Subject: One-armed home robot for our assisted-living flats

Hello,

We run assisted-living flats, and our own technical team wants to build and look after a pilot series of 20 home robots a year. Each is a one-armed robot on wheels that clears tables, loads the dishwasher and brings drinks.

It has to hold 1 kg with the arm fully stretched and grasp things up to 90 mm wide. Its hand must work level at any height from 300 mm (lower dishwasher basket) to 1,450 mm (wall cupboard), and reach 800 mm past its own base, since it stands clear of the open dishwasher door.

Our inner doors are 700 mm clear, so keep it under 600 mm wide with the arm folded, and under 1,600 mm tall. Two of us lift it into a van: 55 kg at most. Floors are dry and level, with rug edges and 10 mm sills. It should drive at 0.5 m/s or more and work for two hours on a charge. Our floor docks have two upward contacts 60 mm apart and charge six-cell lithium packs (25.2 V full) at 5 A.

Residents are frail. A stop button must sit between 750 and 1,400 mm high, nothing may drop when power fails, and we will have the robot assessed to ISO 13482. They should also see at a glance where it is looking.

We'd like to stay under €30,000 a robot, built, with no more than €10,000 of tooling for the whole series. Our technicians must be able to change a joint or a battery with hand tools.

We work with a general prototype shop and its usual suppliers: casting, welding, machining, sheet metal, plastics moulding and forming, printing, springs, gears, circuit boards, painting and anodising.

Regards,
Technical services

## Design

**What the flats ask of the arm**

1. The worst load case is the arm stretched level with 1 kg in the fingers. The arm is about 1.09 m from shoulder pitch axis to fingertip. With estimated masses, pitch carries (1 × 1.07 + 0.95 × 0.88 + 2.2 × 0.63 + 2.7 × 0.23) kg m × 9.81 = 38 Nm. The other cases are tipping, a power cut with the arm out, and a hand under the moving body.

**Low basket, high cupboard**

2. The whole body slides 400 mm on a column, so the shoulder pitch axis runs from 740 to 1,140 mm high. A level hand then reaches about 890 mm past the base at 300 mm high, and 960 mm at 1,450 mm. A fixed shoulder halfway, at 875 mm, gives only about 780 mm at both ends. A longer arm would cure that, but adds torque where the shoulder has none to spare.

3. The column swivels ±150° on a 150 × 176 four-point bearing. Turning the whole base instead would scrub the wheels at each move from table to sink.

4. A 12 × 10 ball screw lifts the body. Body, arm and load are about 13.8 kg, or 135 N, against 300 N rated. A ball screw runs back under load, so a 0.6 Nm brake grips the screw itself: 0.6 × 2π / 0.010 = 377 N, even if the belt fails. Four rail blocks, 90 mm apart in height, take the arm's 50 Nm: about 280 N each.

**Staying upright on a 500 mm base**

5. Two driven wheels stand 380 mm apart, with four omni wheels at 180 mm ahead and behind, 90 mm to each side. Swivelling castors are cheaper, but their trail moves the support inward. At full reach the centre of mass is about 105 mm from the middle; the nearest edge of support is 166 mm out.

6. Each drive wheel hangs on a trailing arm against a hard upper stop, so that it carries the robot sideways. A spring pushes it down by up to 7 mm into hollows. At the stop the tyre gets 20 N × 104/62 plus 22 N of its own weight, about 55 N; 7 mm down, with the spring longer, about 43 N. A stiffer spring would lift the rear castors sooner when the arm is out.

7. The chassis is 6 mm steel, about 7 kg, because weight down there helps. The deck above is aluminium.

**Thin links with strong joints**

8. A joint module is 95 to 100 mm long from its output face to its circuit board. Laid across a hinge, it would stick out of a 63 mm link on both sides. I lay the modules along the links and turn the drive with 2:1 bevel gears at shoulder, elbow and wrist. The price is gear play beyond the encoders.

9. Five modules share one layout in three sizes: strain wave gear of 100:1, frameless motor, brake, two encoder rings and board. One layout keeps cost and spares down.

| Joint | Needs, Nm | Rated, Nm |
|---|---|---|
| Swing | (38 + 6.9 × 9.81 × 0.14) × cos 28°, plus the pod: 43 | 40, peak 70 |
| Pitch | 38 | 40 |
| Elbow | 15 | 20 |
| Forearm roll | 3 | 7.8 |
| Wrist pitch | 3 | 6 |

   The swing gear sets that joint's rating. Its brake holds 0.6 × 100 = 60 Nm, so long holds are left to the brake. Its crossed roller bearing sees about 0.9 kN from tilting, against 10.6 kN.

10. The upper arm is an aluminium tube of 58 × 2.5. At its 56 mm neck 38 Nm gives at most 11 MPa, so stiffness and the module's seat decide the size, not strength.

**Holding a wet glass**

11. Two fingers close on parallelograms, so the pads stay parallel. They open 2 × 77 × sin 41° = 101 mm. An M5 screw at 0.1 Nm pulls about 190 N at a thread friction of 0.15; half of that on a 14 mm lever and a 77 mm crank gives 17 N a finger. Holding 1 kg then needs a friction of 9.8 / (2 × 17) = 0.29, hence rubber pads. The screw's 3.3° lead locks itself, so a power cut doesn't open the hand.

**People close by**

12. The stop button stands on the side panel at 1,258 mm, and at 858 mm with the body down. It cuts every motor and lets the brakes close.

13. The body rests on the ball nut through a force sensor. If 40 N of its weight go missing, as with a hand underneath, the lift stops and rises. Covers close off the bevel gears.

14. A display behind two eye windows and a tilting head camera show where the robot looks.

**Leads through turning joints**

15. The main harness rises through the swivel's bore and hangs in a loop beside the lift. One 5.2 mm bus runs from board to board through the hollow joint shafts. An outside hose would snag on furniture.

**A skin without expensive tools**

16. At 20 a year, injection moulds would break the tooling budget. Large shells are vacuum formed from sheet, with 2.5 mm walls: they need taper and no undercuts, so the body is split into panels and bands. Small, hollow arm covers are printed in nylon powder with walls of 1.5 to 1.8 mm, which allows bosses and hooks inside.

**Making**

- Vacuum formed and routed: PC-ABS skirt, drum, flare, column covers and side panels; PC light ring and edge bands.
- Powder printed in PA12: arm and hand covers, fingers, cuffs, head and mounting blocks. Eyes and wrist light are printed in resin.
- Laser cut: steel chassis, aluminium plates, windows, rubber pads and hatch seat. The battery tray and strap are also bent.
- Extruded: 6063 mast, with its rail seats milled.
- Turned or milled: 6061 housings and frames, 7075 for the elbow knuckle and the swing and roll outputs, 42CrMo4 for the other shafts and the forearm root. Bearing seats get lead-ins.
- Bought: gears, motors, brakes, bearings, rails, ball screw, drives, cameras, computer and battery.

**Assembly and service**

1. Fit wheel units, omni wheels, computer and power board to the chassis.
2. Add the deck with the swivel, then belt, battery, drum and skirt.
3. Add mast, rails and turntable, then lift drive, top bracket, flare and light ring.
4. Hang the carriage with the swing joint; close column and body.
5. Build the arm on the bench, and bolt it on with four M5 screws over a dowel.

The modules are screwed in, so each can be changed. The battery slides out forward once the light ring and the drum are lifted, the skirt is lowered with the base on blocks, and two buffers are unscrewed. The far side panel comes off for the hub board and the swing joint's board.

**Check against the brief**

- 1 kg at full stretch: met for holding, where the swing brake takes 60 Nm, and the joint 70 at peak, against 43; missed for continuous motion, where swing is rated at 40. The controller keeps moves at full stretch short and brakes between them, but the miss stays open: swing needs a gear rated above 43 Nm, or a lighter arm. Pitch, at 38 of 40 Nm, is to be checked once the arm is weighed. Grip on wet glass is to be tested.
- Reach of 800 mm from 300 to 1,450 mm high: met, 890 mm at the worst end.
- 90 mm objects: met, 101 mm.
- Width and height: met, 500 of 600 mm and 1,439 of 1,600 mm, or about 1,450 mm with the head tilted up. The folded hand stands about 200 mm ahead of the base, so turning needs room.
- 55 kg: met on estimate. The budget was 44 kg; adding up the pieces gives about 49 kg. To be weighed.
- 0.5 m/s: met with the arm drawn in, 0.6 m/s; missed with it out, where 0.3 m/s is the limit. The controller draws the arm in before each drive, which costs a few seconds; whether that suits the flats is still to be asked.
- 10 mm sills and rug edges: to be tested. The dock contacts clear the floor by 12 mm.
- Two hours: to be tested. Six cells at a nominal 3.6 V and 20 Ah hold 432 Wh, which allows about 215 W on average.
- Dock: contacts 60 mm apart and a six-cell pack match it. The contacts take 10 A and their fuse 7.5 A, against 5 A. How high the dock's own contacts stand must be asked. The diode in the charging inlet leaves the pack a little short of full; to be tested.
- Stop button height: met, 858 to 1,258 mm, within 750 to 1,400 mm.
- Nothing drops: lift, shoulder, elbow, forearm roll and wrist pitch have brakes. Wrist roll has none, so a full glass might tip. The controller has the hand grip it well above its centre of mass, so that it hangs upright without power; to be tested. A plate held level can't hang like that: unless the unpowered gear proves to hold it, wrist roll needs a brake.
- Visible gaze: shown by eyes and head; to be tested with residents.
- Joint and battery changed with hand tools: to be tested. The modules are screwed in. The two neck covers lie over the pitch module's screws and would have to be pried off if they were glued, so two M2.5 screws hold each to the shoulder head; they are reached with the upper arm raised level. The wrist guard is glued to the fork, but its foot is notched round the wrist module's four screws, whose heads a plain foot would overlap by 1.6 mm.
- ISO 13482: to be assessed.
- €30,000 and €10,000 of tooling: not costed. Formed and printed covers and the shared joint layout serve them. Parts and forming tools must be priced before release, and so must the mast's extrusion die, whose supplier lies outside the shop's listed trades.

Still open: a strip under the drive wheels alone rocks the robot on their hard stops, by atan(10/180) = 3° on a 10 mm sill, so these wheels need upward travel that still lets them carry the robot sideways; it must be worked out. At full reach it would tip on a slope of about atan(60/434) = 8°, and by estimate it starts to rock at 3.5°, so it stays on level floors. Household appliances are tested on a 10° slope: missed, as the nearest edge of support would have to stand 105 + 434 × tan 10° = 182 mm out, and even the omni wheels are only 180 mm ahead. The wider base that this takes, still under 600 mm, costs weight and up to 50 mm of reach. Still to be worked out are the places of all six wheels, the skirt and drum round them, and the new weight and centre of mass. The controller lets the arm stretch only once the inertial sensor reads level.

The wider base isn't in the model that follows; it must be made before release.

design.py (build123d, millimetres) builds the pieces and their assembly, and ends with product, the parts list, where each made piece names the folder of its shop programs. Its other words: bodies: what moves as one, the first standing still; joins: how the copies of a body hold; joints: a tree, each at 0 in the pose drawn; stops: copies that meet at the end of a range; loops: pins that close a linkage; couples: gears, screws, belts and cables; rolls: how it runs on the floor; springs: their two ends; cables: drawn only; order: each copy with the way it comes from, and how far; show: about six seconds of the product at work; along: threaded on before the wire is fixed; yearly: how many are made in a year; spec: the ratings, loads, sizes and flows of such a product; drives: what moves each axis; tools: tool points with their payload; tolerances: datums, sizes and fits that matter, by piece. Part 1 of 6:

FILE: design.py
"""A one-armed home robot on a round wheeled base, with a swivelling column and a lifting body."""

import math
from bisect import bisect
from collections import defaultdict, namedtuple
from contextlib import contextmanager
from functools import cache
from itertools import accumulate

from build123d import *


# ---------------------------------------------------------------- outside sizes
formed_wall, printed_wall, seam, glue_gap, press = 2.5, 1.8, 0.4, 0.16, 0.02
pocket_play = 0.4  # across a bought unit in a printed pocket

base_r, skirt_r, crease_r, drum_top_r = 250, 241, 248.5, 230
skirt_z, drum_z, crease_z, drum_top_z, crease_blend = 15, 49, 124, 167, 24
skirt_screw_z, skirt_screw_step = 39, 24.5
window_z, window_size, glass_size = 117, (76, 36), (62, 18)
lens_y, lens_ring_d = (-21, 0, 21), 11
button_angle, button_z, button_d = 200, 112, 16
light_z, light_top_z, light_r, light_top_r = 173, 192, 227, 218
flare_z, flare_top_z, flare_end_z, flare_flat = 184, 292, 271, (98, 116)
flare_round, flare_side = (240, 299, 108), (171, 302, 100)  # centre and radius of each hollow sweep
flare_blend, drum_lip_r = 20, 220

column_half, column_flat, column_side, column_corner = 123, 102, 66, 6
column_z, column_top_z = 240, 745
hatch_size, hatch_z = (128, 214), 408
hatch_seat_t, hatch_lap, hatch_land, catch_x, catch_w, catch_t = 2, 4, 8, 30, 16, 1.2

body_half, body_z, body_top_z, arch_corner, arch_spring_z = 132, 723, 1391, 80, 1298
band_half, band_rise, band_z, cuff_z, cuff_flare = 65, 19, 711, 700, 6
tongue_half, tongue_top_z, tape_t, tape_w = 53, 727, 0.5, 15  # foam tape lets the cuff and the band grow apart with heat
panel_y, rim_y, rim_low_y, rim_inset, rim_width, recess_slope, recess_drop = 70, 80, 71, 30, 3, 5, 24
ledge_size, ledge_z = (109, 28, 12), 812
mic_z, mic_step = 1343, 11
stop_z, stop_size = 1258, (30, 27, 30)  # the stop button stands proud of the far panel: head, rise and depth
eye_y, eye_z, eye_size = 29, 1235, (22, 15)
head_x, head_z, head_length, head_back, head_half = -81, 1422, 56, 17, 35
post_x, post_size, post_top_z = -46, (34, 24), 1403
post_bore = 7

# ---------------------------------------------------------------- axes and links
lift_stroke = 400
shoulder_z = 1150
pod_length, pod_yaw, pod_drop = 140, 28, 10
upper_length, fore_length, elbow_offset = 418, 409, 35
ball_r, pod_r, pod_seam, slot_half = 37, 39.5, 60, 20
link_d, neck_gap, upper_seam, elbow_seam = 63, 43, 161, 75
fork_r, fork_waist, fork_gap, fork_notch = 26, 21, 21, 55
wrist_r, wrist_start, ring_start, palm_start, palm_end = 36.5, 29, 62, 68, 118
palm_half, palm_height, hood_size = 33, 32, (46, 40, 39)
knuckle, crank_length, follower_pivot, finger_tip, finger_height, finger_swing = (123, 24), 77, (142, 9), 265, 54, 41
hand_camera_size, hand_camera_at = (34, 72, 26), (91, 69)

# Elbow covers, top down: height over the hinge, from and to along the arm's plane, half width, fullness.
upper_elbow_rows = [(75, 3.5, 66.5, 31.5, 2), (58, 2, 66.5, 31.5, 2), (51, -13, 66, 31, 2.2), (43, -24, 65, 30.5, 2.4), (31, -27, 62, 30, 2.6), (15, -33, 55, 29.5, 3.2),
                    (0, -36, 48, 29, 3.6), (-14, -33, 39, 28.5, 3.6), (-25, -26, 28, 27.5, 3.6), (-32, -16, 17, 25, 3.4), (-36, -5, 5, 17, 3)]
fore_elbow_rows = [(74.6, -66.5, -3.5, 31.5, 2), (60, -65.5, -3, 31.5, 2), (45, -63, 0, 31.5, 2.2), (28, -58, 4, 31.5, 2.6), (10, -52, 8, 31.5, 3), (-8, -43, 12, 31.5, 3.4)]
elbow_split, cheek_y, cheek_r, cheek_top_y = 3, 22, 30, 31.5
elbow_cap = [(0, -30, 8), (23, 21, 12), (-24, 17, 16)]
fore_panel_z, fore_panel_angle, fore_panel_width, fore_key_z, fore_key_size = (104, 319), 55, 52, 258, (20, 63)
fore_seam_z, fore_seam_w = 97, 0.6

# ---------------------------------------------------------------- base, inside
chassis_z, chassis_t, chassis_r = 20, 6, 236
deck_z, deck_t, deck_r = 150, 6, 227
chassis_top, deck_top = chassis_z + chassis_t, deck_z + deck_t
wheel_d, wheel_w, track, tyre_t, wheel_shaft, wheel_key = 140, 30, 380, 8, 10, (3, 6.4)
wheel_access_d, keyway_w = 8, wheel_key[0] + 0.04  # the keyway is DIN 6885, D10
axle_z = wheel_d / 2
arm_y, arm_t, arm_half, arm_pivot, arm_stop_d = 150, 23, 14.5, 62, 24
wheel_droop = 7  # on a flat floor each wheel stands on its upper stop; over a step or a hollow its spring pushes it down so far
spring_x, spring_d, spring_wire, spring_coils, spring_free = 42, 20, 1.4, 10, 98  # 20 N, and 55 N at the tyre: light enough to leave the rear castors down at full reach
wheel_motor_d, wheel_motor_l, wheel_motor_pcd = 56, 116, 45
post_side, pivot_screw = 20, (12, 16, 18, 8, 10)  # ISO 7379: shoulder, its length, head, its height, thread
post_y = arm_y - post_side / 2 - 0.2
castor_at, castor_wheel, castor_hub_l = (180, 90), (80, 30), 32  # omni wheels: with no trail they always stand this far out
castor_post_size, castor_screw_x = (30, 15), 9.5
castor_post_y = castor_at[1] - castor_hub_l / 2 - castor_post_size[1] / 2
battery_size, battery_x, battery_play, sheet_t, strap_x, strap_w, strap_foot = (160, 112, 72), -112, 0.3, 1.5, -58, 30, 70
computer_size, computer_x, computer_holes = (115, 112, 40), 102, (95, 95)
power_board_size, power_board_lift, board_t = (110, 142), 50, 1.6
power_board_holes = [(x, y, 0) for x in (-50, 34) for y in (-66, 66)]
power_sockets = {"battery": (-44, 10), "dock": (48, 22), "harness": (-2, -2), "left wheel": (-32, -60), "right wheel": (-32, 60), "swivel": (22, -60), "lift": (22, 60), "converter": (-44, -18),
                 "computer": (48, -26), "button": (-46, -36), "fan": (-46, 32), "cliff 1": (-46, -48), "cliff 2": (-46, 48), "cliff 3": (48, -48), "cliff 4": (48, 48)}
drive_size, drive_holes, drive_flange = (70, 40, 25), (60, 30), 3
deck_drives, converter_at = [(0, 128), (0, -128), (128, -62)], (-145, 0)
fan_size, fan_holes = (50, 15), 40
cliff_at, dock_at = [(218, 64), (158, 163), (0, 229)], (178, 30)  # the cliff sensors ring the castors and the wheels
speaker_at, speaker_size = (62, 100), (36, 9)
base_camera_size, base_camera_x, base_camera_drop = (35, 90, 26), -216, 16
bracket_r, gap_ring_r, drum_block_r, drum_block_h = 226, 212, 222.5, 6
ring_bearing, ring_pcd, ring_clamp_pcd, hub_pcd, hub_pilot, hub_bore = (150, 176, 13), 188, 134, 142, 130, 116
swivel_pulley_z, swivel_teeth, swivel_centres, swivel_motor_pcd = 159, (112, 18), 184.6, 35
swivel_motor_size, motor_plate_size, motor_plate_slots = (42, 116), (46, 68, 4), (28, 54)
table_z, table_t, table_r, flare_block_r, harness_at = 177, 6, 215, 198, (0, -34)
table_top = table_z + table_t
harness_hole, grommet_wall, grommet_lip = 36, 3, 2

# ---------------------------------------------------------------- lift and body, inside
mast_x, mast_y, mast_wall, mast_top_z, mast_slot = (72, 100), (8, 60), 2.5, 917, (84, 700)
mast_ports = [(95, 40), (95, 55), (77, 55)]
rail_edge = 1  # the rails' seats are milled so deep, and leave an edge to line them up on
rail_x, rail_z, rail_length, rail_side, rail_pitch, buffer_d = 86, 335, 580, 15, 60, 15
block_z, block_size, block_holes, block_thread = (778.5, 868.5), (34, 28, 61), 26, 5  # profile rail 15, standard block: M4, 5 deep
carriage_y, carriage_t, carriage_half, carriage_z = -26, 6, 103, (745, 1358)
carriage_back = carriage_y + carriage_t
rib_x, rib_size, rib_z, rib_pitch = 63, (8, 24), (780, 1206), 58
screw_at, screw_lead, screw_z, nut_z, nut_pcd, nut_bracket = (50, 25), 10, (250, 795), 760, 32, (30, 20)
nut_bracket_back = 16  # from the screw's axis; it stays out of the upper limit switch's field, whose target is the force sensor
force_sensor, nut_flange_t, top_bracket_t = (40, 14, 16), 10, 16
lift_buffer, lift_buffers_at, stop_post_d, lift_overrun = (20, 15), [(48, -7.5), (48, -5)], 16, 3  # 400 N/mm: the drive's peak and the body's weight at full speed squeeze one by 4 mm
switch_size, switch_holes, switch_face_x = (26, 12, 10), (-8, 0), 7
guide_x, guide_z, guide_size, guide_screw_z = -52, (1100, 1204), (12, 8), 6
guide_ways = {"bus": (35, 5.2), "swing": (27, 2.8), "stop": (20, 4), "camera": (12.5, 4), "servo": (6, 2.5)}  # each lead's y and diameter
lead_d, lead_clip_size, lead_lift, sensor_lead_x = 3, 10, 2.5, 31
lift_teeth, lift_centres, lift_belt_z, lift_motor_size, lift_motor_holes = (32, 16), 71.6, 196, (57, 85), 47.14
shelf_z, shelf_t, shelf_posts, fixed_end_holes = 213, 10, [(-62, -8), (62, -8), (-62, 48), (17, 49)], (24, 34)
lift_drive_at = (-150, 0)
floating_bearing, brake_plate_size, brake_plate_z, screw_flat_l = (8, 16, 5), (38, 48, 6), 251, 25
screw_float = 1  # room over the floating bearing, as the aluminium mast grows and shrinks against the steel screw
harness_d, clip_wall, clip_reach = 10, 1.2, 13
mast_clips, body_clip = [(5, 520), (-55, 640)], (-50, 975)
lug_z, lug_y, lug_size, lug_seat, lug_m = (900, 1080), 70.2, (3.5, 12), (2.6, 4.7), 2.5  # the seat runs so far up and down the rim from its screw
cover_block_z, cover_screw_y, cover_block_y = (253, 733), 10, 24
bearing_fit, pin_fit = 0.01, 0.006  # a rolling bearing's seats, k5 and K7, or H7 where its outer ring slides; m6 on 8 mm
formed_over = 0.1  # what a deep-formed wall may stand proud under a screw's head
panel_posts, frame_screws, far_screws = [(-52, 1163), (52, 1163)], [(-30, 1225), (30, 1225), (-30, 1292), (30, 1292)], [(-24, 1258), (24, 1258)]
display_x, display_size, display_screws = -117, (4, 84, 44), [(-93, 1228), (-93, 1256)]
hub_board_z, hub_board_holes, mic_holes = 1010, (60, 40), 36

# ---------------------------------------------------------------- arm drives, inside
Size = namedtuple("Size", "name spline_d motor_d spline_w pcd holes pilot cup_d cup_l boss_d boss_bore boss_pcd boss_screws boss_screw boss_dowels stator_d gap_d bearing housing_d face_pcd face_angles")
size_14 = Size("14", 50, 50, 6, 44, 6, 38, 35.6, 18.5, 23, 11, 17, 6, (3, 12), (), 38, 25, (25, 41, 8), 56, 48, (22, 158, 202, 338))
size_17 = Size("17", 59.97, 59.5, 6.5, 54, 12, 48, 43.2, 21.5, 27, 11, 19, 6, (4, 12), (30, 210), 48, 33, (25, 41, 8), 60, 52, (52, 128, 232, 308))
size_20 = Size("20", 70, 70, 7.5, 62, 12, 54, 50.8, 21.5, 32, 16, 24, [22.5 + 45 * k for k in range(8)], (5, 16), (), 56, 40, (40, 65, 10), 78, 71.5, (30, 90, 150, 210, 270, 330))
wave_ratio, spline_screws, boss_t, washer_t, clamp_t, retainer_t = 100, 6, 2.5, 2, 1.5, 3
tube_screw_z, tube_screw_angles = 13.5, {"14": range(30, 360, 60), "17": range(180, 361, 45), "20": ()}  # those of the pitch joint face the body
small_dowel, slip, face_dowels = (3, 10), 0.02, (90, 270)
motor_l, stack_l, stack_start, cap_t = 33, 14, 13.5, 5
rotor_bearing, rotor_bore, shaft_bore, rotor_flat = (12, 21, 5), 16, 9, 5.6
rotor_float = 0.05  # end play behind the rotor's rear bearing, which slides in the cap
brake_d, brake_l, brake_pcd, joint_board_d = 38, 14, 33, 48
encoder_ring, encoder_hub_d, encoder_gap, read_head_d, encoder_spacers, tube_bearing = (28, 2.5), 15, 1.3, 44, (5, 7), (8, 12, 3.5)
phase_hole, phase_angle, phase_pads, encoder_socket = 6, 60, (5.5, 18.5), (-15, -11.6)
bus_d, wrist_lead_d, hand_lead_d, bend_margin = 5.2, 2.5, 2, 0.4  # leads bend on three diameters and this margin: the bus on 16
shoulder_bus_y, elbow_bus_y, blister_wall = 34.1, 32.6, 1.5  # how far the bus stands out where it turns into each hinge
bus_sockets, plug_h, lead_fuse_size = {"link": (-16, 0), "tube": (4, -15.4)}, 14, (9, 7, 5)
wire_tube_d, wire_tube_bore, wire_tube_l, wire_tube_seat = 8, 6.5, 97, 6
swing_flange, swing_flange_pcd, swing_hub_d, swing_hub_l, swing_bolts, swing_dowel_x = (98, 14), 88, 42, 13.5, 20, -12.5
Bevel = namedtuple("Bevel", "module pinion wheel face hexagon back hub_d")
large_bevel, small_bevel = Bevel(2, 15, 30, 10, 12, 33, 24), Bevel(1.5, 15, 30, 8, 9, 26, 18)
wheel_pcd, wheel_taps, wheel_dowels, small_wheel_pcd = 47, (0, 45, 135, 225, 315), (22.5, 337.5), 26
hinge_bearing, hinge_y, ring_hole, trunnion_bore, trunnion_pcd = (25, 41, 8), (14, 22), 34.5, 12, 19
cheek_pilot, cheek_boss = 1.5, (47, 3.5)  # the shoulder's bearing stands out of its wheel and centres the inner cheek
wheel_pin, wheel_back = (4, 10), hinge_y[1] - 0.15  # a large bevel wheel stops short of its link, so that the screws clamp the bearing's outer ring
spur_module, spur_teeth, spur_z, spur_backlash = 1, (29, 41), (33, 41), 0.08
neck_t, leg_x, leg_screws = 7, 17.5, [(x, y) for x in (-22, 22) for y in (-12, 3)]
leg_dowel, leg_dowels = (2.5, 20), [(x, -4.5) for x in (-23, 23)]  # through the neck plate, they line the head's bush up with the pitch joint
leg_dowel_seat = (leg_dowel[1] - neck_t) / 2
cheek_t, cheek_screws, foot_t = 6, [(47, -3), (47, 16), (61, -3), (61, 16)], 9.5
cheek_dowel, cheek_dowels = (4, 16), [(x, 6.5) for x in (47, 61)]  # they line up the two bearing seats; each cheek is finish-reamed together with the bracket
case_z, case_pcd, case_angles, case_dowel_angles, flange_t = (32, 42, 48, 54), 41, (58, 95, 238, 300), (76.5, 269), 7
pitch_bush, cable_bush, lead_bush = (10, 12, 8), (8, 6, 7), (5, wrist_lead_d + 0.1, 6.5)
root_z, root_half, roll_face_z, roll_pcd = (64, 72), 17, 80, 24
spine_bore, spine_bore_l = 53.4, 17
spine_d, spine_seat, tube_wall, spine_neck, bush_l, fork_floor, fork_base = 58, 6, 2.5, 56, 35, 50, 58
yoke_y, yoke_r, bridge, bridge_half, actuator_screws = (15.5, 20.5), 25.8, (26.5, 33), 12.5, [(y, z) for y in (-10, 10) for z in (-7.5, 7.5)]
wrist_bearing, wrist_flange, wrist_pin_d = (8, 16, 5), (18, 1.1), 7.98
guard_wall, guard_floor, guard_partition, saddle_r, throat = 1.5, -14.2, 4.8, 7.3, (3.2, 5.6)
actuator_lead_y, slip_ring, slip_ring_x = 7, (7.9, 14), 43.5
actuator_d, actuator_end, mount_size, mount_screws = 50, 67, (41, 44, 23), [(y, z) for y in (-13, 13) for z in (-6, 6)]
plate_t, plate_screws, lever, grip_lead, grip_motor = 2.5, [(x, y) for x in (80, 100) for y in (-18, 18)], 15, 0.8, (20, 32)

PITCH = {2: 0.4, 2.5: 0.45, 3: 0.5, 4: 0.7, 5: 0.8, 6: 1, 8: 1.25, 10: 1.5}  # ISO metric coarse
CLEAR = {2: 2.4, 2.5: 2.9, 3: 3.4, 4: 4.5, 5: 5.5, 6: 6.6, 8: 9}
LOCK_WASHER = {3: (5.5, 3.2, 0.45), 4: (7, 4.3, 0.5), 5: (9, 5.3, 0.6)}  # serrated safety washers: outside, bore, thickness
X, Y, Z = Vector(1, 0, 0), Vector(0, 1, 0), Vector(0, 0, 1)
ON_FLOOR = (Align.CENTER, Align.CENTER, Align.MIN)


# ---------------------------------------------------------------- features
def sin(angle):
    return math.sin(math.radians(angle))


def cos(angle):
    return math.cos(math.radians(angle))


def polar(r, angle, z=0):
    return (r * cos(angle), r * sin(angle), z)


def circle_of(pcd, angles, z=0):
    """Places on a bolt circle: a number of them evenly spaced, or a list of angles."""
    return [polar(pcd / 2, a, z) for a in ([360 * k / angles for k in range(angles)] if isinstance(angles, int) else angles)]


def corners(size, z=0, centre=(0, 0)):
    return [(centre[0] + i * size[0] / 2, centre[1] + j * size[1] / 2, z) for i in (-1, 1) for j in (-1, 1)]


def at_height(spots, z):
    return [(s[0], s[1], z) for s in spots]


def at_side(spots, y):
    """Places (x, z) on the plane at y."""
    return [(s[0], y, s[1]) for s in spots]


def frame(origin, z=Z, x=None):
    return Location(Plane(origin, x_dir=x, z_dir=z))


def side(y):
    """The sketch plane (x, z) at y; it extrudes toward -y."""
    return Plane.XZ.offset(-y)


class Outline(BaseSketchObject):
    """A polygon of (x, y) or (x, y, corner radius)."""

    def __init__(self, *points, mode=Mode.ADD):
        if sum(a[0] * b[1] - a[1] * b[0] for a, b in zip(points, points[1:] + points[:1])) < 0:
            points = points[::-1]
        turns = []
        for before, here, after in zip(points[-1:] + points[:-1], points, points[1:] + points[:1]):
            at, r = Vector(here[:2]), here[2] if len(here) > 2 else 0
            back, on = (Vector(before[:2]) - at).normalized(), (Vector(after[:2]) - at).normalized()
            half = back.get_angle(on) / 2
            turns.append((at + back * r * cos(half) / sin(half), at + (back + on).normalized() * (r / sin(half) - r), at + on * r * cos(half) / sin(half)) if r else (at,))
        edges = [Edge.make_three_point_arc(*t) for t in turns if len(t) == 3]
        edges += [Edge.make_line(a[-1], b[0]) for a, b in zip(turns, turns[1:] + turns[:1]) if (a[-1] - b[0]).length > 1e-6]
        super().__init__(Sketch([Face(Wire(edges))]), 0, None, mode)


class Block(BasePartObject):
    """A box given by its ranges in x, y and z."""

    def __init__(self, x, y, z, mode=Mode.ADD):
        x, y, z = sorted(x), sorted(y), sorted(z)
        super().__init__(Solid.make_box(x[1] - x[0], y[1] - y[0], z[1] - z[0], Plane((x[0], y[0], z[0]))), mode=mode)


class Rod(BasePartObject):
    """Round bosses or pockets of one size, each from its spot along way."""

    def __init__(self, spots, way, d, length, mode=Mode.ADD):
        super().__init__(Part([Solid.make_cylinder(d / 2, length, Plane(s, z_dir=way)) for s in spots]), mode=mode)


hole_table, turned_table, lead_table = [], [], []  # the holes, the turned outline and the lead-ins of the piece built last, for its programs


class Turned(BasePartObject):
    """A body of revolution about z through (diameter, z); edge breaks its square outside corners as lead-ins."""

    def __init__(self, *points, edge=0, mode=Mode.ADD):
        points = [Vector(d / 2, z) for d, z in points]
        if sum(a.cross(b).Z for a, b in zip(points, points[1:] + points[:1])) < 0:
            points.reverse()
        profile = []
        for before, here, after in zip(points[-1:] + points[:-1], points, points[1:] + points[:1]):
            come, go = here - before, after - here
            broken = edge and here.X > 0 and come.normalized().cross(go.normalized()).Z > 0.99 and min(come.length, go.length) > 2.4 * edge
            profile += [here - come.normalized() * edge, here + go.normalized() * edge] if broken else [here]
        turned_table.append([(p.X, p.Y) for p in profile])
        super().__init__(Solid.revolve(Face(Wire.make_polygon([(p.X, 0, p.Y) for p in profile])), 360, Axis.Z), mode=mode)


def tube(outer, inner, start, end, edge=0, mode=Mode.ADD):
    Turned((outer, start), (outer, end), (inner, end), (inner, start), edge=edge, mode=mode)


def countersink(spots, way, d, sink):
    if sink:
        add([Solid.make_cone(sink / 2, d / 2, (sink - d) / 2, Plane(s, z_dir=way)) for s in spots], mode=Mode.SUBTRACT)


def drill(spots, way, d, depth, sink=0, kind="drill"):
    """Holes from each spot along way. kind: drill, ream or flat (a counterbore); sink: the diameter of a 90 degree countersink."""
    Rod(spots, way, d, depth, mode=Mode.SUBTRACT)
    countersink(spots, way, d, sink)
    hole_table.extend(dict(at=Vector(s), way=Vector(way).normalized(), d=d, depth=depth, sink=sink, kind=kind) for s in spots)


def clear(spots, way, m, depth, sunk=False):
    """Clearance holes for metric screws, countersunk for ISO 10642 if sunk."""
    drill(spots, way, CLEAR[m], depth, sink=2.24 * m * sunk)


def lead_in(spot, way, d, size=0.5, boss=False):
    """The chamfer at the mouth of a milled seat, or on the end of a milled boss; way points into the piece."""
    at = Plane(spot, z_dir=way)
    if boss:
        add(Solid.make_cylinder(d / 2 + 1, size, at) - Solid.make_cone(d / 2 - size, d / 2, size, at), mode=Mode.SUBTRACT)
    else:
        countersink([spot], way, d, d + 2 * size)
    lead_table.append(dict(at=Vector(spot), way=Vector(way), d=d, size=size, boss=boss))


def tap(spots, way, m, depth, through=False, sink=0):
    """Tapped holes; a blind one is drilled two pitches deeper than its thread."""
    Rod(spots, way, m, depth, mode=Mode.SUBTRACT)
    countersink(spots, way, m, sink)
    if not through:
        Rod(spots, way, m - PITCH[m], depth + 2 * PITCH[m], mode=Mode.SUBTRACT)
    hole_table.extend(dict(at=Vector(s), way=Vector(way).normalized(), d=m, depth=depth, sink=sink, kind="tap", through=through) for s in spots)


def section(x, y0, y1, z0, z1, n):
    """The outline across x: n is 2 for an ellipse, 3 for a full section and 6 for a nearly square one."""
    turns, edges = [k * math.pi / 400 for k in range(401)], []
    for high in ((z1 - z0) / 2, (z0 - z1) / 2):
        fine = [Vector(x, (y0 + y1) / 2 + (y1 - y0) / 2 * math.copysign(abs(math.cos(t)) ** (2 / n), math.cos(t)), (z0 + z1) / 2 + high * (abs(math.sin(t)) ** (2 / n) if 0 < k < 400 else 0)) for k, t in enumerate(turns)]
        run = [0, *accumulate((b - a).length for a, b in zip(fine, fine[1:]))]
        spots = [(bisect(run, s := run[-1] * k / 12) - 1, s) for k in range(1, 12)]
        points = [fine[0], *(fine[i] + (fine[i + 1] - fine[i]) * ((s - run[i]) / (run[i + 1] - run[i])) for i, s in spots), fine[-1]]
        edges.append(Edge.make_spline(points, [Z * math.copysign(run[-1] / 12, way * high) for way in (1, -1)], parameters=list(range(13)), scale=False))
    return Wire(edges)


def sculpted(rows, wall=0, at=Plane.XY, ends=(0, 0), count=16, ruled=False):
    """A smooth solid along x through rows (x, y0, y1, z0, z1, n), less wall all round; ends moves the first and the last row along x."""
    slope = lambda k, i: (rows[min(k + 1, len(rows) - 1)][i] - rows[max(k - 1, 0)][i]) / (rows[min(k + 1, len(rows) - 1)][0] - rows[max(k - 1, 0)][0])
    rows = [[r[0], *(r[i] + wall * min(math.hypot(1, slope(k, i)), 1.7) * (1 if i % 2 else -1) for i in range(1, 5)), r[5]] for k, r in enumerate(rows)]
    rows[0][0] += ends[0]
    rows[-1][0] += ends[1]
    steps = [math.hypot(b[0] - a[0], max(abs(v - u) for u, v in zip(a[1:5], b[1:5]))) for a, b in zip(rows, rows[1:])]
    rates = [[(v - u) / h for u, v in zip(a, b)] for a, b, h in zip(rows, rows[1:], steps)]
    slopes = [rates[0], *([2 * p * q / (p + q) if p * q > 0 else 0 for p, q in zip(a, b)] for a, b in zip(rates, rates[1:])), rates[-1]]
    wires = []
    for i in range(count):
        s, k = i * sum(steps) / (count - 1), 0
        while k < len(steps) - 1 and s > steps[k]:
            s, k = s - steps[k], k + 1
        t, h = s / steps[k], steps[k]
        wires.append(at * section(*[(1 + 2 * t) * (1 - t) ** 2 * a + t * (1 - t) ** 2 * h * p + t * t * (3 - 2 * t) * b + t * t * (t - 1) * h * q for a, b, p, q in zip(rows[k], rows[k + 1], slopes[k], slopes[k + 1])]))
    return Solid.make_loft(wires, ruled)


# ---------------------------------------------------------------- where the links stand
SHOULDER = Pos(0, -panel_y, shoulder_z) * Rot(0, 0, pod_yaw) * Pos(-pod_length, 0, -pod_drop)  # x runs back along the pod, y along the hinge toward the body
POD_ROOT = SHOULDER.inverse() * Pos(0, 0, shoulder_z)  # the swing axis, seen from the shoulder
POD_AXIS = Rot(0, -math.degrees(math.atan2(pod_drop, pod_length)), 0)
ELBOW = SHOULDER * Pos(-elbow_offset, 0, -upper_length)
FOREARM = ELBOW * Pos(-elbow_offset, 0, 0) * Rot(0, 0, -pod_yaw)  # rolled so that the hand points straight ahead
WRIST = FOREARM * Pos(0, 0, fore_length)
HAND = WRIST * Rot(0, 0, 180)  # x runs out along the fingers
HEAD = Pos(head_x, 0, head_z)


# ================================================================ the skin
def cone_body(low, high, wall=0, past=0):
    """A cone through two (radius, z), less wall, and run on by past at both ends."""
    lean = (high[0] - low[0]) / (high[1] - low[1])
    inset = wall * math.hypot(1, lean)
    return Solid.make_cone(low[0] - inset - lean * past, high[0] - inset + lean * past, high[1] - low[1] + 2 * past, Plane((0, 0, low[1] - past)))


def skirt_body(wall=0, past=0):
    return cone_body((skirt_r, skirt_z), (base_r, drum_z), wall, past)


def light_body(wall=0, past=0):
    return cone_body((light_r, light_z), (light_top_r, light_top_z), wall, past)


def drum_r(z, angle, wall=0):
    """The drum's radius, less wall: its crease is sharp at the back, and fades into a wide blend toward the front."""
    lean, steep = (drum_top_r - crease_r) / (drum_top_z - crease_z), (crease_r - base_r) / (crease_z - drum_z)
    slope, fade = lean if z > crease_z else steep, max(crease_blend - abs(z - crease_z), 0) ** 2 / (4 * crease_blend) * sin(angle / 2) ** 2
    thick = 1 + (math.hypot(1, lean) - 1) * min(max((z - crease_z + crease_blend) / (2 * crease_blend), 0), 1)
    return crease_r + slope * (z - crease_z) - (steep - lean) * fade - wall * thick


def drum_body(wall=0, past=0):
    low, high = crease_z - crease_blend, crease_z + crease_blend
    with BuildPart() as drum:
        with BuildSketch(Plane.XZ):
            Outline((0, drum_z - past), *[(drum_r(z, 0, wall), z) for z in (drum_z - past, low)], (0, low))
            Outline((0, high), (drum_r(high, 0, wall), high), (drum_r(drum_top_z - wall, 0, wall), drum_top_z - wall, 4 - wall), (0, drum_top_z - wall))
        revolve()
        for start in (low, crease_z):
            for z in (start, start + crease_blend / 2, start + crease_blend):
                back, front = drum_r(z, 0, wall), drum_r(z, 180, wall)
                with BuildSketch(Plane.XY.offset(z)), Locations(((back - front) / 2, 0)):
                    Circle((back + front) / 2)
            loft()
    return drum.part


def on_cone(low, high, z, angle):
    """A frame on the cone through two (radius, z): z points out of it and x runs round it."""
    lean = (high[0] - low[0]) / (high[1] - low[1])
    return frame(polar(low[0] + lean * (z - low[1]), angle, z), polar(1, angle, -lean), polar(1, angle + 90))


skirt_angles = [middle + skirt_screw_step * (k - 1.5) for middle in (270, 90) for k in range(4)]
flare_angles = (45, 135, 225, 315)


def skirt_screw(angle):
    return on_cone((skirt_r, skirt_z), (base_r, drum_z), skirt_screw_z, angle)


def flare_screw(angle):
    return on_cone((light_r, light_z), (light_top_r, light_top_z), light_top_z - 1.6, angle) * Pos(0, 0, -formed_wall)


def on_drum(z, angle):
    return on_cone(*[(drum_r(at, angle), at) for at in (z - 1, z + 1)], z, angle) * Pos(0, 0, 0.02)


def drill_square(place, d, depth, sink=0):
    """A hole square to a curved wall, from a frame on its outside."""
    drill([place.position], -place.z_axis.direction, d, depth, sink)


def make_skirt():
    with BuildPart() as skirt:
        add(skirt_body())
        add(skirt_body(formed_wall, 1), mode=Mode.SUBTRACT)
        split(bisect_by=Plane.XY.offset(drum_z - seam), keep=Keep.BOTTOM)
        for angle in skirt_angles:
            drill_square(skirt_screw(angle), CLEAR[3], 4)
    return skirt.part


def make_drum():
    with BuildPart() as drum:
        add(drum_body())
        add(drum_body(formed_wall, 1), mode=Mode.SUBTRACT)
        with BuildSketch(Plane.XY.offset(drum_top_z)):
            Circle(drum_lip_r)
            with Locations(*circle_of(2 * drum_block_r - 2, drum_angles)):  # the lip is notched for its screws
                Circle(4.5)
        extrude(amount=-formed_wall - 0.5, mode=Mode.SUBTRACT)
        with BuildSketch(Plane.YZ.offset(-base_r - 1)), Locations((0, window_z)):
            SlotOverall(*window_size)
        extrude(amount=20, mode=Mode.SUBTRACT)
        drill_square(on_drum(button_z, button_angle), button_d + 0.2, 4)
    return drum.part


glass_x, glass_z = -base_r + 9.5, window_z + 4


def make_window_bezel():
    with BuildPart() as bezel:
        with BuildSketch(Plane.YZ.offset(-base_r - 1)), Locations((0, window_z)):
            SlotOverall(window_size[0] - 0.1, window_size[1] - 0.1)
        extrude(amount=base_r + 1 + glass_x + 2)
        add(drum_body(), mode=Mode.INTERSECT)
        with BuildSketch(Plane.YZ.offset(-base_r - 1)), Locations((0, window_z)):
            SlotOverall(window_size[0] - 3, window_size[1] - 3)
        with BuildSketch(Plane.YZ.offset(glass_x - 2)), Locations((0, glass_z)):
            SlotOverall(glass_size[0] + 0.1, glass_size[1] + 0.1)
        loft(mode=Mode.SUBTRACT)
        with BuildSketch(Plane.YZ.offset(glass_x)), Locations((0, glass_z)):
            SlotOverall(glass_size[0] + 0.1, glass_size[1] + 0.1)
        extrude(amount=-2, mode=Mode.SUBTRACT)
        with BuildSketch(Plane.YZ.offset(glass_x)), Locations((0, glass_z)):
            SlotOverall(glass_size[0] - 4, glass_size[1] - 4)
        extrude(amount=3, mode=Mode.SUBTRACT)
    return bezel.part


def lens_rings(z):
    """Engraved round the three lenses behind a glass."""
    with BuildSketch(Plane.XY.offset(z)) as rings, Locations(*[(y, 0) for y in lens_y]):
        Circle(lens_ring_d / 2 + 0.15)
        Circle(lens_ring_d / 2 - 0.15, mode=Mode.SUBTRACT)
    extrude(rings.sketch, amount=-0.3, mode=Mode.SUBTRACT)


def make_sensor_window():
    with BuildPart() as window:
        with BuildSketch():
            SlotOverall(*glass_size)
        extrude(amount=2)
        lens_rings(2)
    return window.part


def make_light_ring():
    with BuildPart() as ring:
        add(light_body())
        add(light_body(formed_wall, 1), mode=Mode.SUBTRACT)
    return ring.part


def column_plan(inset=0):
    """The column's section: flat sides between bulging ends."""
    r = (column_side**2 + (column_half - column_flat) ** 2) / (2 * (column_half - column_flat))
    with BuildSketch() as plan:
        Rectangle(2 * column_half + 20, 2 * (column_side - inset))
        with BuildSketch(mode=Mode.PRIVATE) as ends:
            with Locations((column_half - r, 0), (r - column_half, 0)):
                Circle(r - inset)
            Rectangle(2 * column_flat - 20, 2 * column_side + 20)
        add(ends.sketch, mode=Mode.INTERSECT)
        fillet([v for v in plan.vertices() if abs(v.Y) > column_side / 2 and abs(v.X) > column_flat - 9], column_corner - inset)
    return plan.sketch


def flare_body(wall=0, past=0):
    with BuildPart() as flare:
        add(light_body(formed_wall + wall, 130))
        with BuildSketch(Plane.XZ):
            Outline((0, flare_z - past), (flare_round[0], flare_z - past), flare_round[:2], (0, flare_round[1]))
            with Locations(flare_round[:2]):
                Circle(flare_round[2] + wall, mode=Mode.SUBTRACT)
        revolve(mode=Mode.INTERSECT)
        y, z, r = flare_side
        with BuildSketch(Plane.YZ), Locations((y + 50, z + 50), (-y - 50, z + 50)):
            RectangleRounded(2 * (r + wall) + 100, 2 * (r + wall) + 100, r + wall)
        extrude(amount=base_r, both=True, mode=Mode.SUBTRACT)
        top, end = [(flare_flat[0] - 0.45 * wall, flare_top_z - wall), (flare_flat[1] - 0.45 * wall, flare_end_z - wall), (base_r, flare_end_z - wall)], 2 * flare_top_z
        with BuildSketch(Plane.XZ):
            Outline(*top, (base_r, end), (-base_r, end), *[(-x, z) for x, z in top[::-1]])
        extrude(amount=base_r, both=True, mode=Mode.SUBTRACT)
        fillet([e for e in flare.edges().filter_by(GeomType.BSPLINE) if e.bounding_box().size.Z > 40], flare_blend - wall)  # where the two sweeps meet
    return flare.part


def make_flare():
    with BuildPart() as flare:
        add(flare_body())
        fillet([e for e in flare.edges() if e.bounding_box().min.Z > flare_end_z - 0.1 and (abs(e.center().Y) > column_side or abs(e.center().X) > flare_flat[1] + 1)], formed_wall)
        add(flare_body(formed_wall, 1), mode=Mode.SUBTRACT)
        extrude(Pos(0, 0, column_z) * column_plan(-0.8), amount=100, mode=Mode.SUBTRACT)
        for angle in flare_angles:
            drill_square(flare_screw(angle), 3.2, 4, sink=6)
    return flare.part


def cover_screw(end, y, z):
    """A frame on the column's bulging end."""
    r = (column_side**2 + (column_half - column_flat) ** 2) / (2 * (column_half - column_flat))
    out = Vector(end * math.sqrt(r * r - y * y), y, 0)
    return frame(out + (end * (column_half - r), 0, z), out, Z)


def column_cover(near):
    with BuildPart() as cover:
        extrude(Pos(0, 0, column_z) * column_plan(), amount=column_top_z - column_z)
        extrude(Pos(0, 0, column_z) * column_plan(formed_wall), amount=column_top_z - column_z, mode=Mode.SUBTRACT)
        Block((-base_r, base_r), (-seam / 2, base_r), (0, body_top_z), mode=Mode.SUBTRACT)  # two halves
        for end in (-1, 1):
            drill_square(cover_screw(end, -cover_screw_y, cover_block_z[1]), CLEAR[3], 4)
        if near:
            with BuildSketch(side(-column_side + 5)):
                with Locations((0, hatch_z)):
                    RectangleRounded(*hatch_size, 2.5)
                with Locations((0, shoulder_z - lift_stroke - lift_overrun)):
                    Circle(swing_hub_d / 2 + 2.5)  # room for the shoulder's hub with the body down on its buffer
            extrude(amount=6, mode=Mode.SUBTRACT)
    return cover.part


def make_column_cover_near():
    return column_cover(True)


def make_column_cover_far():
    return column_cover(False)


def make_hatch_seat():
    """Glued behind the opening in the column's cover: the hatch lies on it, and hooks behind it"""
    width, height = hatch_size
    with BuildPart() as seat:
        with BuildSketch():
            RectangleRounded(width + 2 * hatch_land, height + 2 * hatch_land, 4)
            RectangleRounded(width - 2 * hatch_lap, height - 2 * hatch_lap, 2, mode=Mode.SUBTRACT)
        extrude(amount=hatch_seat_t)
    return seat.part


def make_hatch():
    width, height = hatch_size[0] - 2 * seam, hatch_size[1] - 2 * seam
    edge, behind, t = hatch_size[1] / 2 - hatch_lap, -formed_wall - hatch_seat_t, catch_t
    with BuildPart() as hatch:
        with BuildSketch():
            RectangleRounded(width, height, 2.2)
            with Locations((0, -height / 2)):
                Rectangle(8, 2, mode=Mode.SUBTRACT)  # a blade goes in here and pries it off with 20 N
        extrude(amount=-formed_wall)
        with BuildSketch(Plane.XY.offset(-formed_wall)):  # stiffening rib
            Rectangle(width - 16, height - 32)
            Rectangle(width - 20, height - 36, mode=Mode.SUBTRACT)
        extrude(amount=-4)
        for way in (-1, 1):  # spring catches between the carriage's ribs; their 45 degree backs pull the hatch onto its seat
            with BuildSketch(Plane.YZ):
                Outline(*[(way * (edge + y), z) for y, z in ((-7, -1), (t - 7, -1), (t - 7, t - 14), (-0.3 - t, t - 14), (-0.3 - t, behind + 1), (-0.3, behind + 1), (-0.3, behind + 0.5),
                                                             (1, behind - 0.8), (1, behind - 1.4), (-0.3, behind - 5.5), (-0.3, -14), (-7, -14))])
            with Locations((-catch_x, 0), (catch_x, 0)):
                add(extrude(amount=catch_w / 2, both=True, mode=Mode.PRIVATE))
        with Locations(*corners((hatch_size[0] - 2.2, height - 30), -formed_wall / 2)):
            Box(2, 8, formed_wall)  # pads that centre it in the opening
    return hatch.part


def arch(inset, drop=0, foot=body_z, y=0):
    """The body's outline from the side: upright edges, round corners and a flatter crown."""
    x, rise, r = body_half - arch_corner, body_top_z - arch_spring_z - arch_corner, arch_corner - inset
    turn = 2 * math.degrees(math.atan2(rise, x))
    at = lambda way, angle: (way * (x + r * sin(angle)), y, arch_spring_z - drop + r * cos(angle))
    edges = [Edge.make_line((-x - r, y, foot), at(-1, 90)), Edge.make_three_point_arc(at(-1, 90), at(-1, 60), at(-1, turn)),
             Edge.make_three_point_arc(at(-1, turn), (0, y, body_top_z - inset - drop), at(1, turn)),
             Edge.make_three_point_arc(at(1, turn), at(1, 60), at(1, 90)), Edge.make_line(at(1, 90), (x + r, y, foot)), Edge.make_line((x + r, y, foot), (-x - r, y, foot))]
    return Wire(edges)


def panel_body(wall=0, past=0):
    """The side panel on -y: a rim round a recess that fades out toward the bottom."""
    lean = (rim_inset - band_rise) / (rim_y - band_half)
    inset = band_rise + wall * math.hypot(1, lean)
    with BuildPart() as panel:
        add(Solid.make_loft([arch(inset - lean * past, 0, body_z - past, past - band_half), arch(inset + lean * 18, 0, body_z - past, -band_half - 18)], ruled=True))
        fall = (rim_y - rim_low_y) / (body_top_z - rim_inset - body_z)
        with BuildSketch(Plane.YZ):
            Outline((wall - rim_low_y + 100 * fall, body_z - 100), (wall - rim_low_y - 700 * fall, body_z + 700), (-100, body_z + 700), (-100, body_z - 100))
        extrude(amount=base_r, both=True, mode=Mode.SUBTRACT)
        mouth = rim_inset + rim_width - 0.55 * wall
        add(Solid.make_loft([arch(mouth + recess_slope, recess_drop, body_z - 50, wall - panel_y), arch(mouth - recess_slope / 5, -recess_drop / 5, body_z - 50, wall - rim_y - 2)], ruled=True), mode=Mode.SUBTRACT)
    return panel.part


def lug_screw(end, z):
    """A frame on the slope of the side panel's rim, on -y."""
    lean = (rim_inset - band_rise) / (rim_y - band_half)
    return frame((end * (body_half - band_rise - lean * (lug_y - band_half)), -lug_y, z), (end, -lean, 0), Z)


lug_screws = [lug_screw(end, z) for end in (-1, 1) for z in lug_z]


def side_panel(near):
    with BuildPart() as panel:
        add(panel_body())
        add(panel_body(formed_wall, 1), mode=Mode.SUBTRACT)
        Block((-base_r, base_r), (-band_half - glue_gap, 0), (0, body_top_z), mode=Mode.SUBTRACT)
        if near:
            Rod([(0, -rim_y, shoulder_z)], Y, swing_hub_d + 4, 15, mode=Mode.SUBTRACT)
            drill([(k * mic_step, -rim_y, mic_z) for k in (-1, 0, 1)], Y, 5, 14)
            drill([(k * mic_step / 2, -rim_y, mic_z + z) for k in (-1, 1) for z in (-3.5, 3.5)], Y, 2, 14)
            clear([(x, -panel_y, z) for x, z in panel_posts], Y, 3, formed_wall, sunk=True)
        else:
            clear([(x, -panel_y, z) for x, z in far_screws], Y, 3, formed_wall)
            drill([(0, -panel_y, stop_z)], Y, button_d + 0.2, formed_wall)
            for place in lug_screws:
                drill_square(place, CLEAR[lug_m], formed_wall + 0.2, sink=2.24 * lug_m)
    return panel.part


def make_side_panel_near():
    return side_panel(True)


def make_side_panel_far():
    return side_panel(False)


def band_body(wall=0, half=band_half, foot=band_z, past=0):
    """The front half of the body's edge, solid to a depth of 50: an arc swept up the edge and over the arch."""
    r = (band_half**2 + band_rise**2) / (2 * band_rise)
    x, rise = body_half - arch_corner, body_top_z - arch_spring_z - arch_corner
    turn = 2 * math.degrees(math.atan2(rise, x))
    with BuildSketch(Plane.XY.offset(arch_spring_z)) as edge:
        with Locations((r - body_half, 0)):
            Circle(r - wall)
        with Locations((-body_half, 0)):
            Rectangle(100, 2 * half, mode=Mode.INTERSECT)
    corner, crown = Axis((-x, 0, arch_spring_z), Y), Axis((0, 0, arch_spring_z - x * cos(turn) / sin(turn)), Y)
    with BuildPart() as band:
        extrude(edge.sketch.face(), amount=arch_spring_z - foot, dir=-Z)
        revolve(edge.sketch.face(), corner, 90 - turn)
        revolve(edge.sketch.face().rotate(corner, 90 - turn), crown, turn + past)
    return band.part


def band_shell():
    with BuildPart() as band:
        add(band_body())
        add(band_body(formed_wall, band_half + 1, band_z - 1, 1), mode=Mode.SUBTRACT)
        add(Solid.extrude(Face(arch(40, 0, band_z - 2, -base_r)), Y * 2 * base_r), mode=Mode.SUBTRACT)
        Block((-seam / 2, 1), (-base_r, base_r), (arch_spring_z, body_top_z + 1), mode=Mode.SUBTRACT)
    return band.part


def eye_outline(grow=0):
    width, height = eye_size[0] + 2 * grow, eye_size[1] + grow
    return [(-width / 2, -grow, 1.6 + grow), (width / 2, -grow, 1.6 + grow), (width / 4, height, 6 + grow), (-width / 4, height, 6 + grow)]


post_screws, servo_lead_at = [(post_x - 9, 0), (post_x + 9, 0)], (post_x, -6.5)


def make_band_front():
    with BuildPart() as band:
        add(band_shell())  # two halves that meet at the crown
        with BuildSketch(Plane.YZ.offset(-body_half - 1)), Locations((-eye_y, eye_z), (eye_y, eye_z)):
            Outline(*eye_outline())
        extrude(amount=14, mode=Mode.SUBTRACT)
        drill([(x, y, body_top_z) for x, y in post_screws], -Z, CLEAR[3], 14)
        drill([(post_x, 0, body_top_z)], -Z, post_bore, 14)
        drill([(*servo_lead_at, body_top_z)], -Z, 3, 14)
    return band.part


def make_band_rear():
    with BuildPart() as band:
        add(band_shell())
    return band.part


def eye_lens(way):
    """A clear window, flush in the band: the display lies right behind it and draws the eye."""
    with BuildPart() as lens:
        with BuildSketch(Plane.YZ.offset(display_x)), Locations((way * eye_y, eye_z)):
            Outline(*eye_outline(-0.05))
        extrude(amount=-25)
        add(band_body(), mode=Mode.INTERSECT)
        add(band_body(formed_wall), mode=Mode.SUBTRACT)
    return lens.part


def make_eye_near():
    return eye_lens(-1)


def make_eye_far():
    return eye_lens(1)


def make_cuff():
    """The white foot under one end of the band, with an ear up to each side panel."""
    def plan(z, flare, inset=0):
        x, edge = body_half + flare - inset, body_half - band_rise + flare - 1.2 * inset
        with BuildSketch(Plane.XY.offset(z)) as sketch:
            with BuildLine():
                Polyline((-edge, -band_half), (5 - edge, -rim_low_y), (-flare_flat[0], -rim_low_y), (-flare_flat[0], rim_low_y), (5 - edge, rim_low_y), (-edge, band_half))
                ThreePointArc((-edge, band_half), (-x, 0), (-edge, -band_half))
            make_face()
        return sketch.sketch.face()

    with BuildPart() as cuff:
        loft([plan(cuff_z, cuff_flare), plan(body_z - seam, 0)], ruled=True)
        Block((-base_r, 0), (-band_half - glue_gap, band_half + glue_gap), (band_z - glue_gap, body_z), mode=Mode.SUBTRACT)
        with BuildPart():  # the tongue that is taped inside the band
            add(band_body(formed_wall + tape_t, tongue_half, band_z - 1))
            Block((-base_r, 0), (-band_half, band_half), (cuff_z, tongue_top_z), mode=Mode.INTERSECT)
        for shift in (0, -2):
            extrude(Pos(shift, 0, cuff_z) * column_plan(-1.5), amount=40, mode=Mode.SUBTRACT)
        Block((-flare_flat[0] - 2, 0), (-column_side - 1.5, column_side + 1.5), (cuff_z, body_z + 5), mode=Mode.SUBTRACT)
        with BuildSketch(Plane.XZ):
            Outline((-flare_flat[0] - 2, body_z - 2), (-flare_flat[1] + 6, cuff_z), (0, cuff_z), (0, body_z + 5), (-flare_flat[0] - 2, body_z + 5))
        extrude(amount=base_r, both=True, mode=Mode.SUBTRACT)
    return cuff.part

def make_cuff_tape():
    with BuildPart() as tape:
        add(band_body(formed_wall, tongue_half - 3, tongue_top_z - tape_w))
        add(band_body(formed_wall + tape_t), mode=Mode.SUBTRACT)
        Block((-base_r, band_rise - body_half), (-band_half, band_half), (band_z, tongue_top_z), mode=Mode.INTERSECT)
    return tape.part


def make_ledge():
    length, depth, height = ledge_size
    with BuildPart() as ledge:
        with BuildSketch():
            Outline((-length / 2, 0), (-length / 2, -depth, 24), (length / 2, -depth, 24), (length / 2, 0))
        extrude(amount=height / 2, both=True)
        fillet([e for e in ledge.edges() if e.center().Y < -1 and abs(e.center().Z) > 1], 2.5)
    return ledge.part


# ---------------------------------------------------------------- head camera
pivot_d, yoke_t = 13, 3


def make_camera_post():
    """The post on the arch and the yoke that it carries, about the camera's pivot."""
    foot_z, outer = 1394 - head_z, head_half + 0.5 + yoke_t
    with BuildPart() as post:
        with BuildSketch(Plane.XY.offset(post_top_z - head_z)), Locations((post_x - head_x, 0)):
            RectangleRounded(*post_size, 4)
        extrude(amount=-28)
        with BuildSketch(Plane.XY.offset(foot_z)), Locations((post_x - head_x + post_size[0] / 4, 0)):  # collar round its back
            RectangleRounded(post_size[0] / 2 + 2, post_size[1] + 2, 5)
        extrude(amount=2)
        Rod([(post_x - head_x - 4, way * post_size[1] / 2, post_top_z - head_z) for way in (-1, 1)], -Z, 4, 28, mode=Mode.SUBTRACT)  # a groove down each side
        add(HEAD.inverse() * band_body(), mode=Mode.SUBTRACT)
        Block((9, 25), (-outer, outer), (foot_z, foot_z + 4))  # cut back so that the camera can look down
        Block((post_x - head_x, post_x - head_x + post_size[0] / 2 + 8), (-9, 9), (foot_z, foot_z + 2))
        with BuildSketch(side(outer), side(-outer + yoke_t)):
            Outline((-11, foot_z), (18, foot_z), (13, foot_z + 8), (18, -8), (18, 17, 12), (-13, 17, 3), (-13, -18))
            Rectangle(pivot_d - 5, pivot_d - 5, mode=Mode.SUBTRACT)
        extrude(amount=yoke_t)
        Block((post_x - head_x - post_size[0] / 2 - 1, post_x - head_x - 13), (-20, 20), (foot_z + 4, 0), mode=Mode.SUBTRACT)
        top = [(x - head_x, y, post_top_z - head_z) for x, y in post_screws]
        drill(top, -Z, CLEAR[3], 30)
        drill(top, -Z, 6, 6, kind="flat")
        drill([(post_x - head_x, 0, post_top_z - head_z)], -Z, post_bore, 30)
        drill([(post_x - head_x, servo_lead_at[1], post_top_z - head_z)], -Z, 3, 30)
    return post.part


head_drop, head_nose = 1.5, 21


def head_body(wall=0):
    with BuildPart() as head:
        with BuildSketch(side(head_half - wall)):
            Outline((-head_length - wall, -head_drop - head_nose / 2 + wall), (-16, -head_back + wall), (head_back - wall, -head_back + wall, head_back - wall - 1),
                    (head_back - wall, head_back - wall, head_back - wall - 1), (-16, head_back - wall), (-head_length - wall, -head_drop + head_nose / 2 - wall))
        extrude(amount=2 * (head_half - wall))
        with BuildSketch(Plane.YZ.offset(-head_length - 5)), Locations((0, -head_drop)):
            RectangleRounded(2 * (head_half - wall) - 1, head_nose - 1.5 - 2 * wall, 8 - wall)
        with BuildSketch(Plane.YZ.offset(head_back + 1)):
            RectangleRounded(2 * (head_half - wall) + 4, 2 * (head_back - wall) + 14, 9 - wall)
        loft(mode=Mode.INTERSECT)
    return head.part


servo_size, servo_y, head_module = (34, 26, 20), -head_half + 3, (12, 58, 14)


def make_camera_shell():
    """Open at the back, where the tilt servo goes in."""
    module_y, module_z, servo_z = [(size + pocket_play) / 2 for size in (*head_module[1:], servo_size[2])]
    with BuildPart() as shell:
        add(head_body())
        add(head_body(printed_wall), mode=Mode.SUBTRACT)
        with BuildPart():  # the camera module's seat
            add(head_body(printed_wall / 2))
            Block((-head_length + 2, -head_length + 4 + head_module[0]), (-base_r, base_r), (-20, 20), mode=Mode.INTERSECT)
            Block((-head_length, -head_length + 2 + head_module[0]), (-module_y, module_y), (-head_drop - module_z, -head_drop + module_z), mode=Mode.SUBTRACT)
            Block((-head_length, 0), (-20, 20), (-head_drop - 4, -head_drop + 4), mode=Mode.SUBTRACT)
        with BuildPart():  # the servo's cradle
            add(head_body(printed_wall / 2))
            Block((-27, 5), (-head_half, servo_y + servo_size[1] + 2), (-20, 20), mode=Mode.INTERSECT)
        Block((-25, 20), (servo_y, servo_y + servo_size[1] + pocket_play), (-servo_z, servo_z), mode=Mode.SUBTRACT)
        Rod([(0, -head_half - 1, 0)], Y, pivot_d - 5.2, 2 * head_half + 2, mode=Mode.SUBTRACT)
        Block((1, head_back + 1), (0.5, 7.5), (-head_back - 1, 7), mode=Mode.SUBTRACT)  # the camera's lead stays put in this slot as the head tilts
    return shell.part


def make_camera_glass():
    with BuildPart() as glass:
        with BuildSketch():
            RectangleRounded(2 * head_half - 5, head_nose - 5, 6)
        extrude(amount=2)
        lens_rings(2)
    return glass.part


def make_camera_pivot():
    """Square in the yoke and round in the shell; the near one is screwed to the servo's output."""
    with BuildPart() as pivot:
        Rod([(0, 0, 0)], Z, pivot_d, 1.5)
        Box(pivot_d - 5.05, pivot_d - 5.05, yoke_t, align=(Align.CENTER, Align.CENTER, Align.MAX))
        Rod([(0, 0, -yoke_t)], -Z, pivot_d - 5.6, 3.5)
        clear([(0, 0, 1.5)], -Z, 3, 9, sunk=True)
    return pivot.part


# ---------------------------------------------------------------- shoulder pod, about the shoulder's centre
pod_end, recess_x, recess_half, recess_floor, recess_boss = 205, (-16, 35), 16, -99, (10, 38)
recess_pips = [(1, -108.6), (-1, -110.4)]


def pod_body(wall=0):
    r = ball_r - wall
    with BuildPart() as pod:
        with BuildSketch():
            with BuildLine():
                ThreePointArc((-r, 0), (-r * cos(45), r * sin(45)), (0, r))
                Spline((0, r), (pod_seam, ball_r + 1 - wall), (pod_length - 10, pod_r - wall), (pod_length + 30, pod_r - 2.5 - wall), (pod_end, pod_r - 9 - wall), tangents=[(1, 0), (1, -0.25)])
                Polyline((pod_end, pod_r - 9 - wall), (pod_end, 0), (-r, 0))
            make_face()
        revolve(axis=Axis.X)
    return POD_AXIS * Rot(-70, 0, 0) * pod.part.solid()


def pod_slab(start, end):
    return POD_AXIS * Solid.make_box(end - start, 100, 100, Plane((start, -50, -50)))


def recess_prism(grow, y):
    """The recess over the swing axis, outward from y."""
    with BuildPart() as prism:
        with BuildSketch(side(y)):
            Outline((recess_x[0] - grow, -recess_half - grow, 3 + grow), (18, -recess_half - grow, 22 + grow), (recess_x[1] + 4 + 1.3 * grow, 0, 10 + grow), (18, recess_half + grow, 22 + grow), (recess_x[0] - grow, recess_half + grow, 3 + grow))
        extrude(amount=60)
    return POD_ROOT * prism.part


pod_screw, bracket_z = (86, 0), (-10, 26)


def make_pod_root():
    with BuildPart() as root:
        add(pod_body())
        add(pod_body(printed_wall), mode=Mode.SUBTRACT)
        add(pod_slab(pod_seam + seam / 2, pod_end - 1), mode=Mode.INTERSECT)
        with BuildPart():  # spigot for the nose halves
            add(POD_AXIS * Solid.make_cylinder(ball_r - 0.95, 6, Plane((pod_seam - 4, 0, 0), z_dir=X)))
            add(POD_AXIS * Solid.make_cylinder(ball_r, 3, Plane((pod_seam + 1, 0, 0), z_dir=X)))
            add(POD_AXIS * Solid.make_cylinder(ball_r - 2.2, 10, Plane((pod_seam - 5, 0, 0), z_dir=X)), mode=Mode.SUBTRACT)
        with BuildPart():  # boss on the bracket
            Rod([(*pod_screw, bracket_z[1])], Z, 10, 30)
            add(pod_body(printed_wall / 2), mode=Mode.INTERSECT)
        add(POD_ROOT * Solid.make_box(400, 100, 200, Plane((-200, -panel_y - 1.5, -100))), mode=Mode.SUBTRACT)
        add(recess_prism(0, -panel_y - 8), mode=Mode.SUBTRACT)
        drill([(*pod_screw, 60)], -Z, CLEAR[3], 60 - bracket_z[1])
        drill([(*pod_screw, 60)], -Z, 6.2, 56 - bracket_z[1], kind="flat")
    return root.part
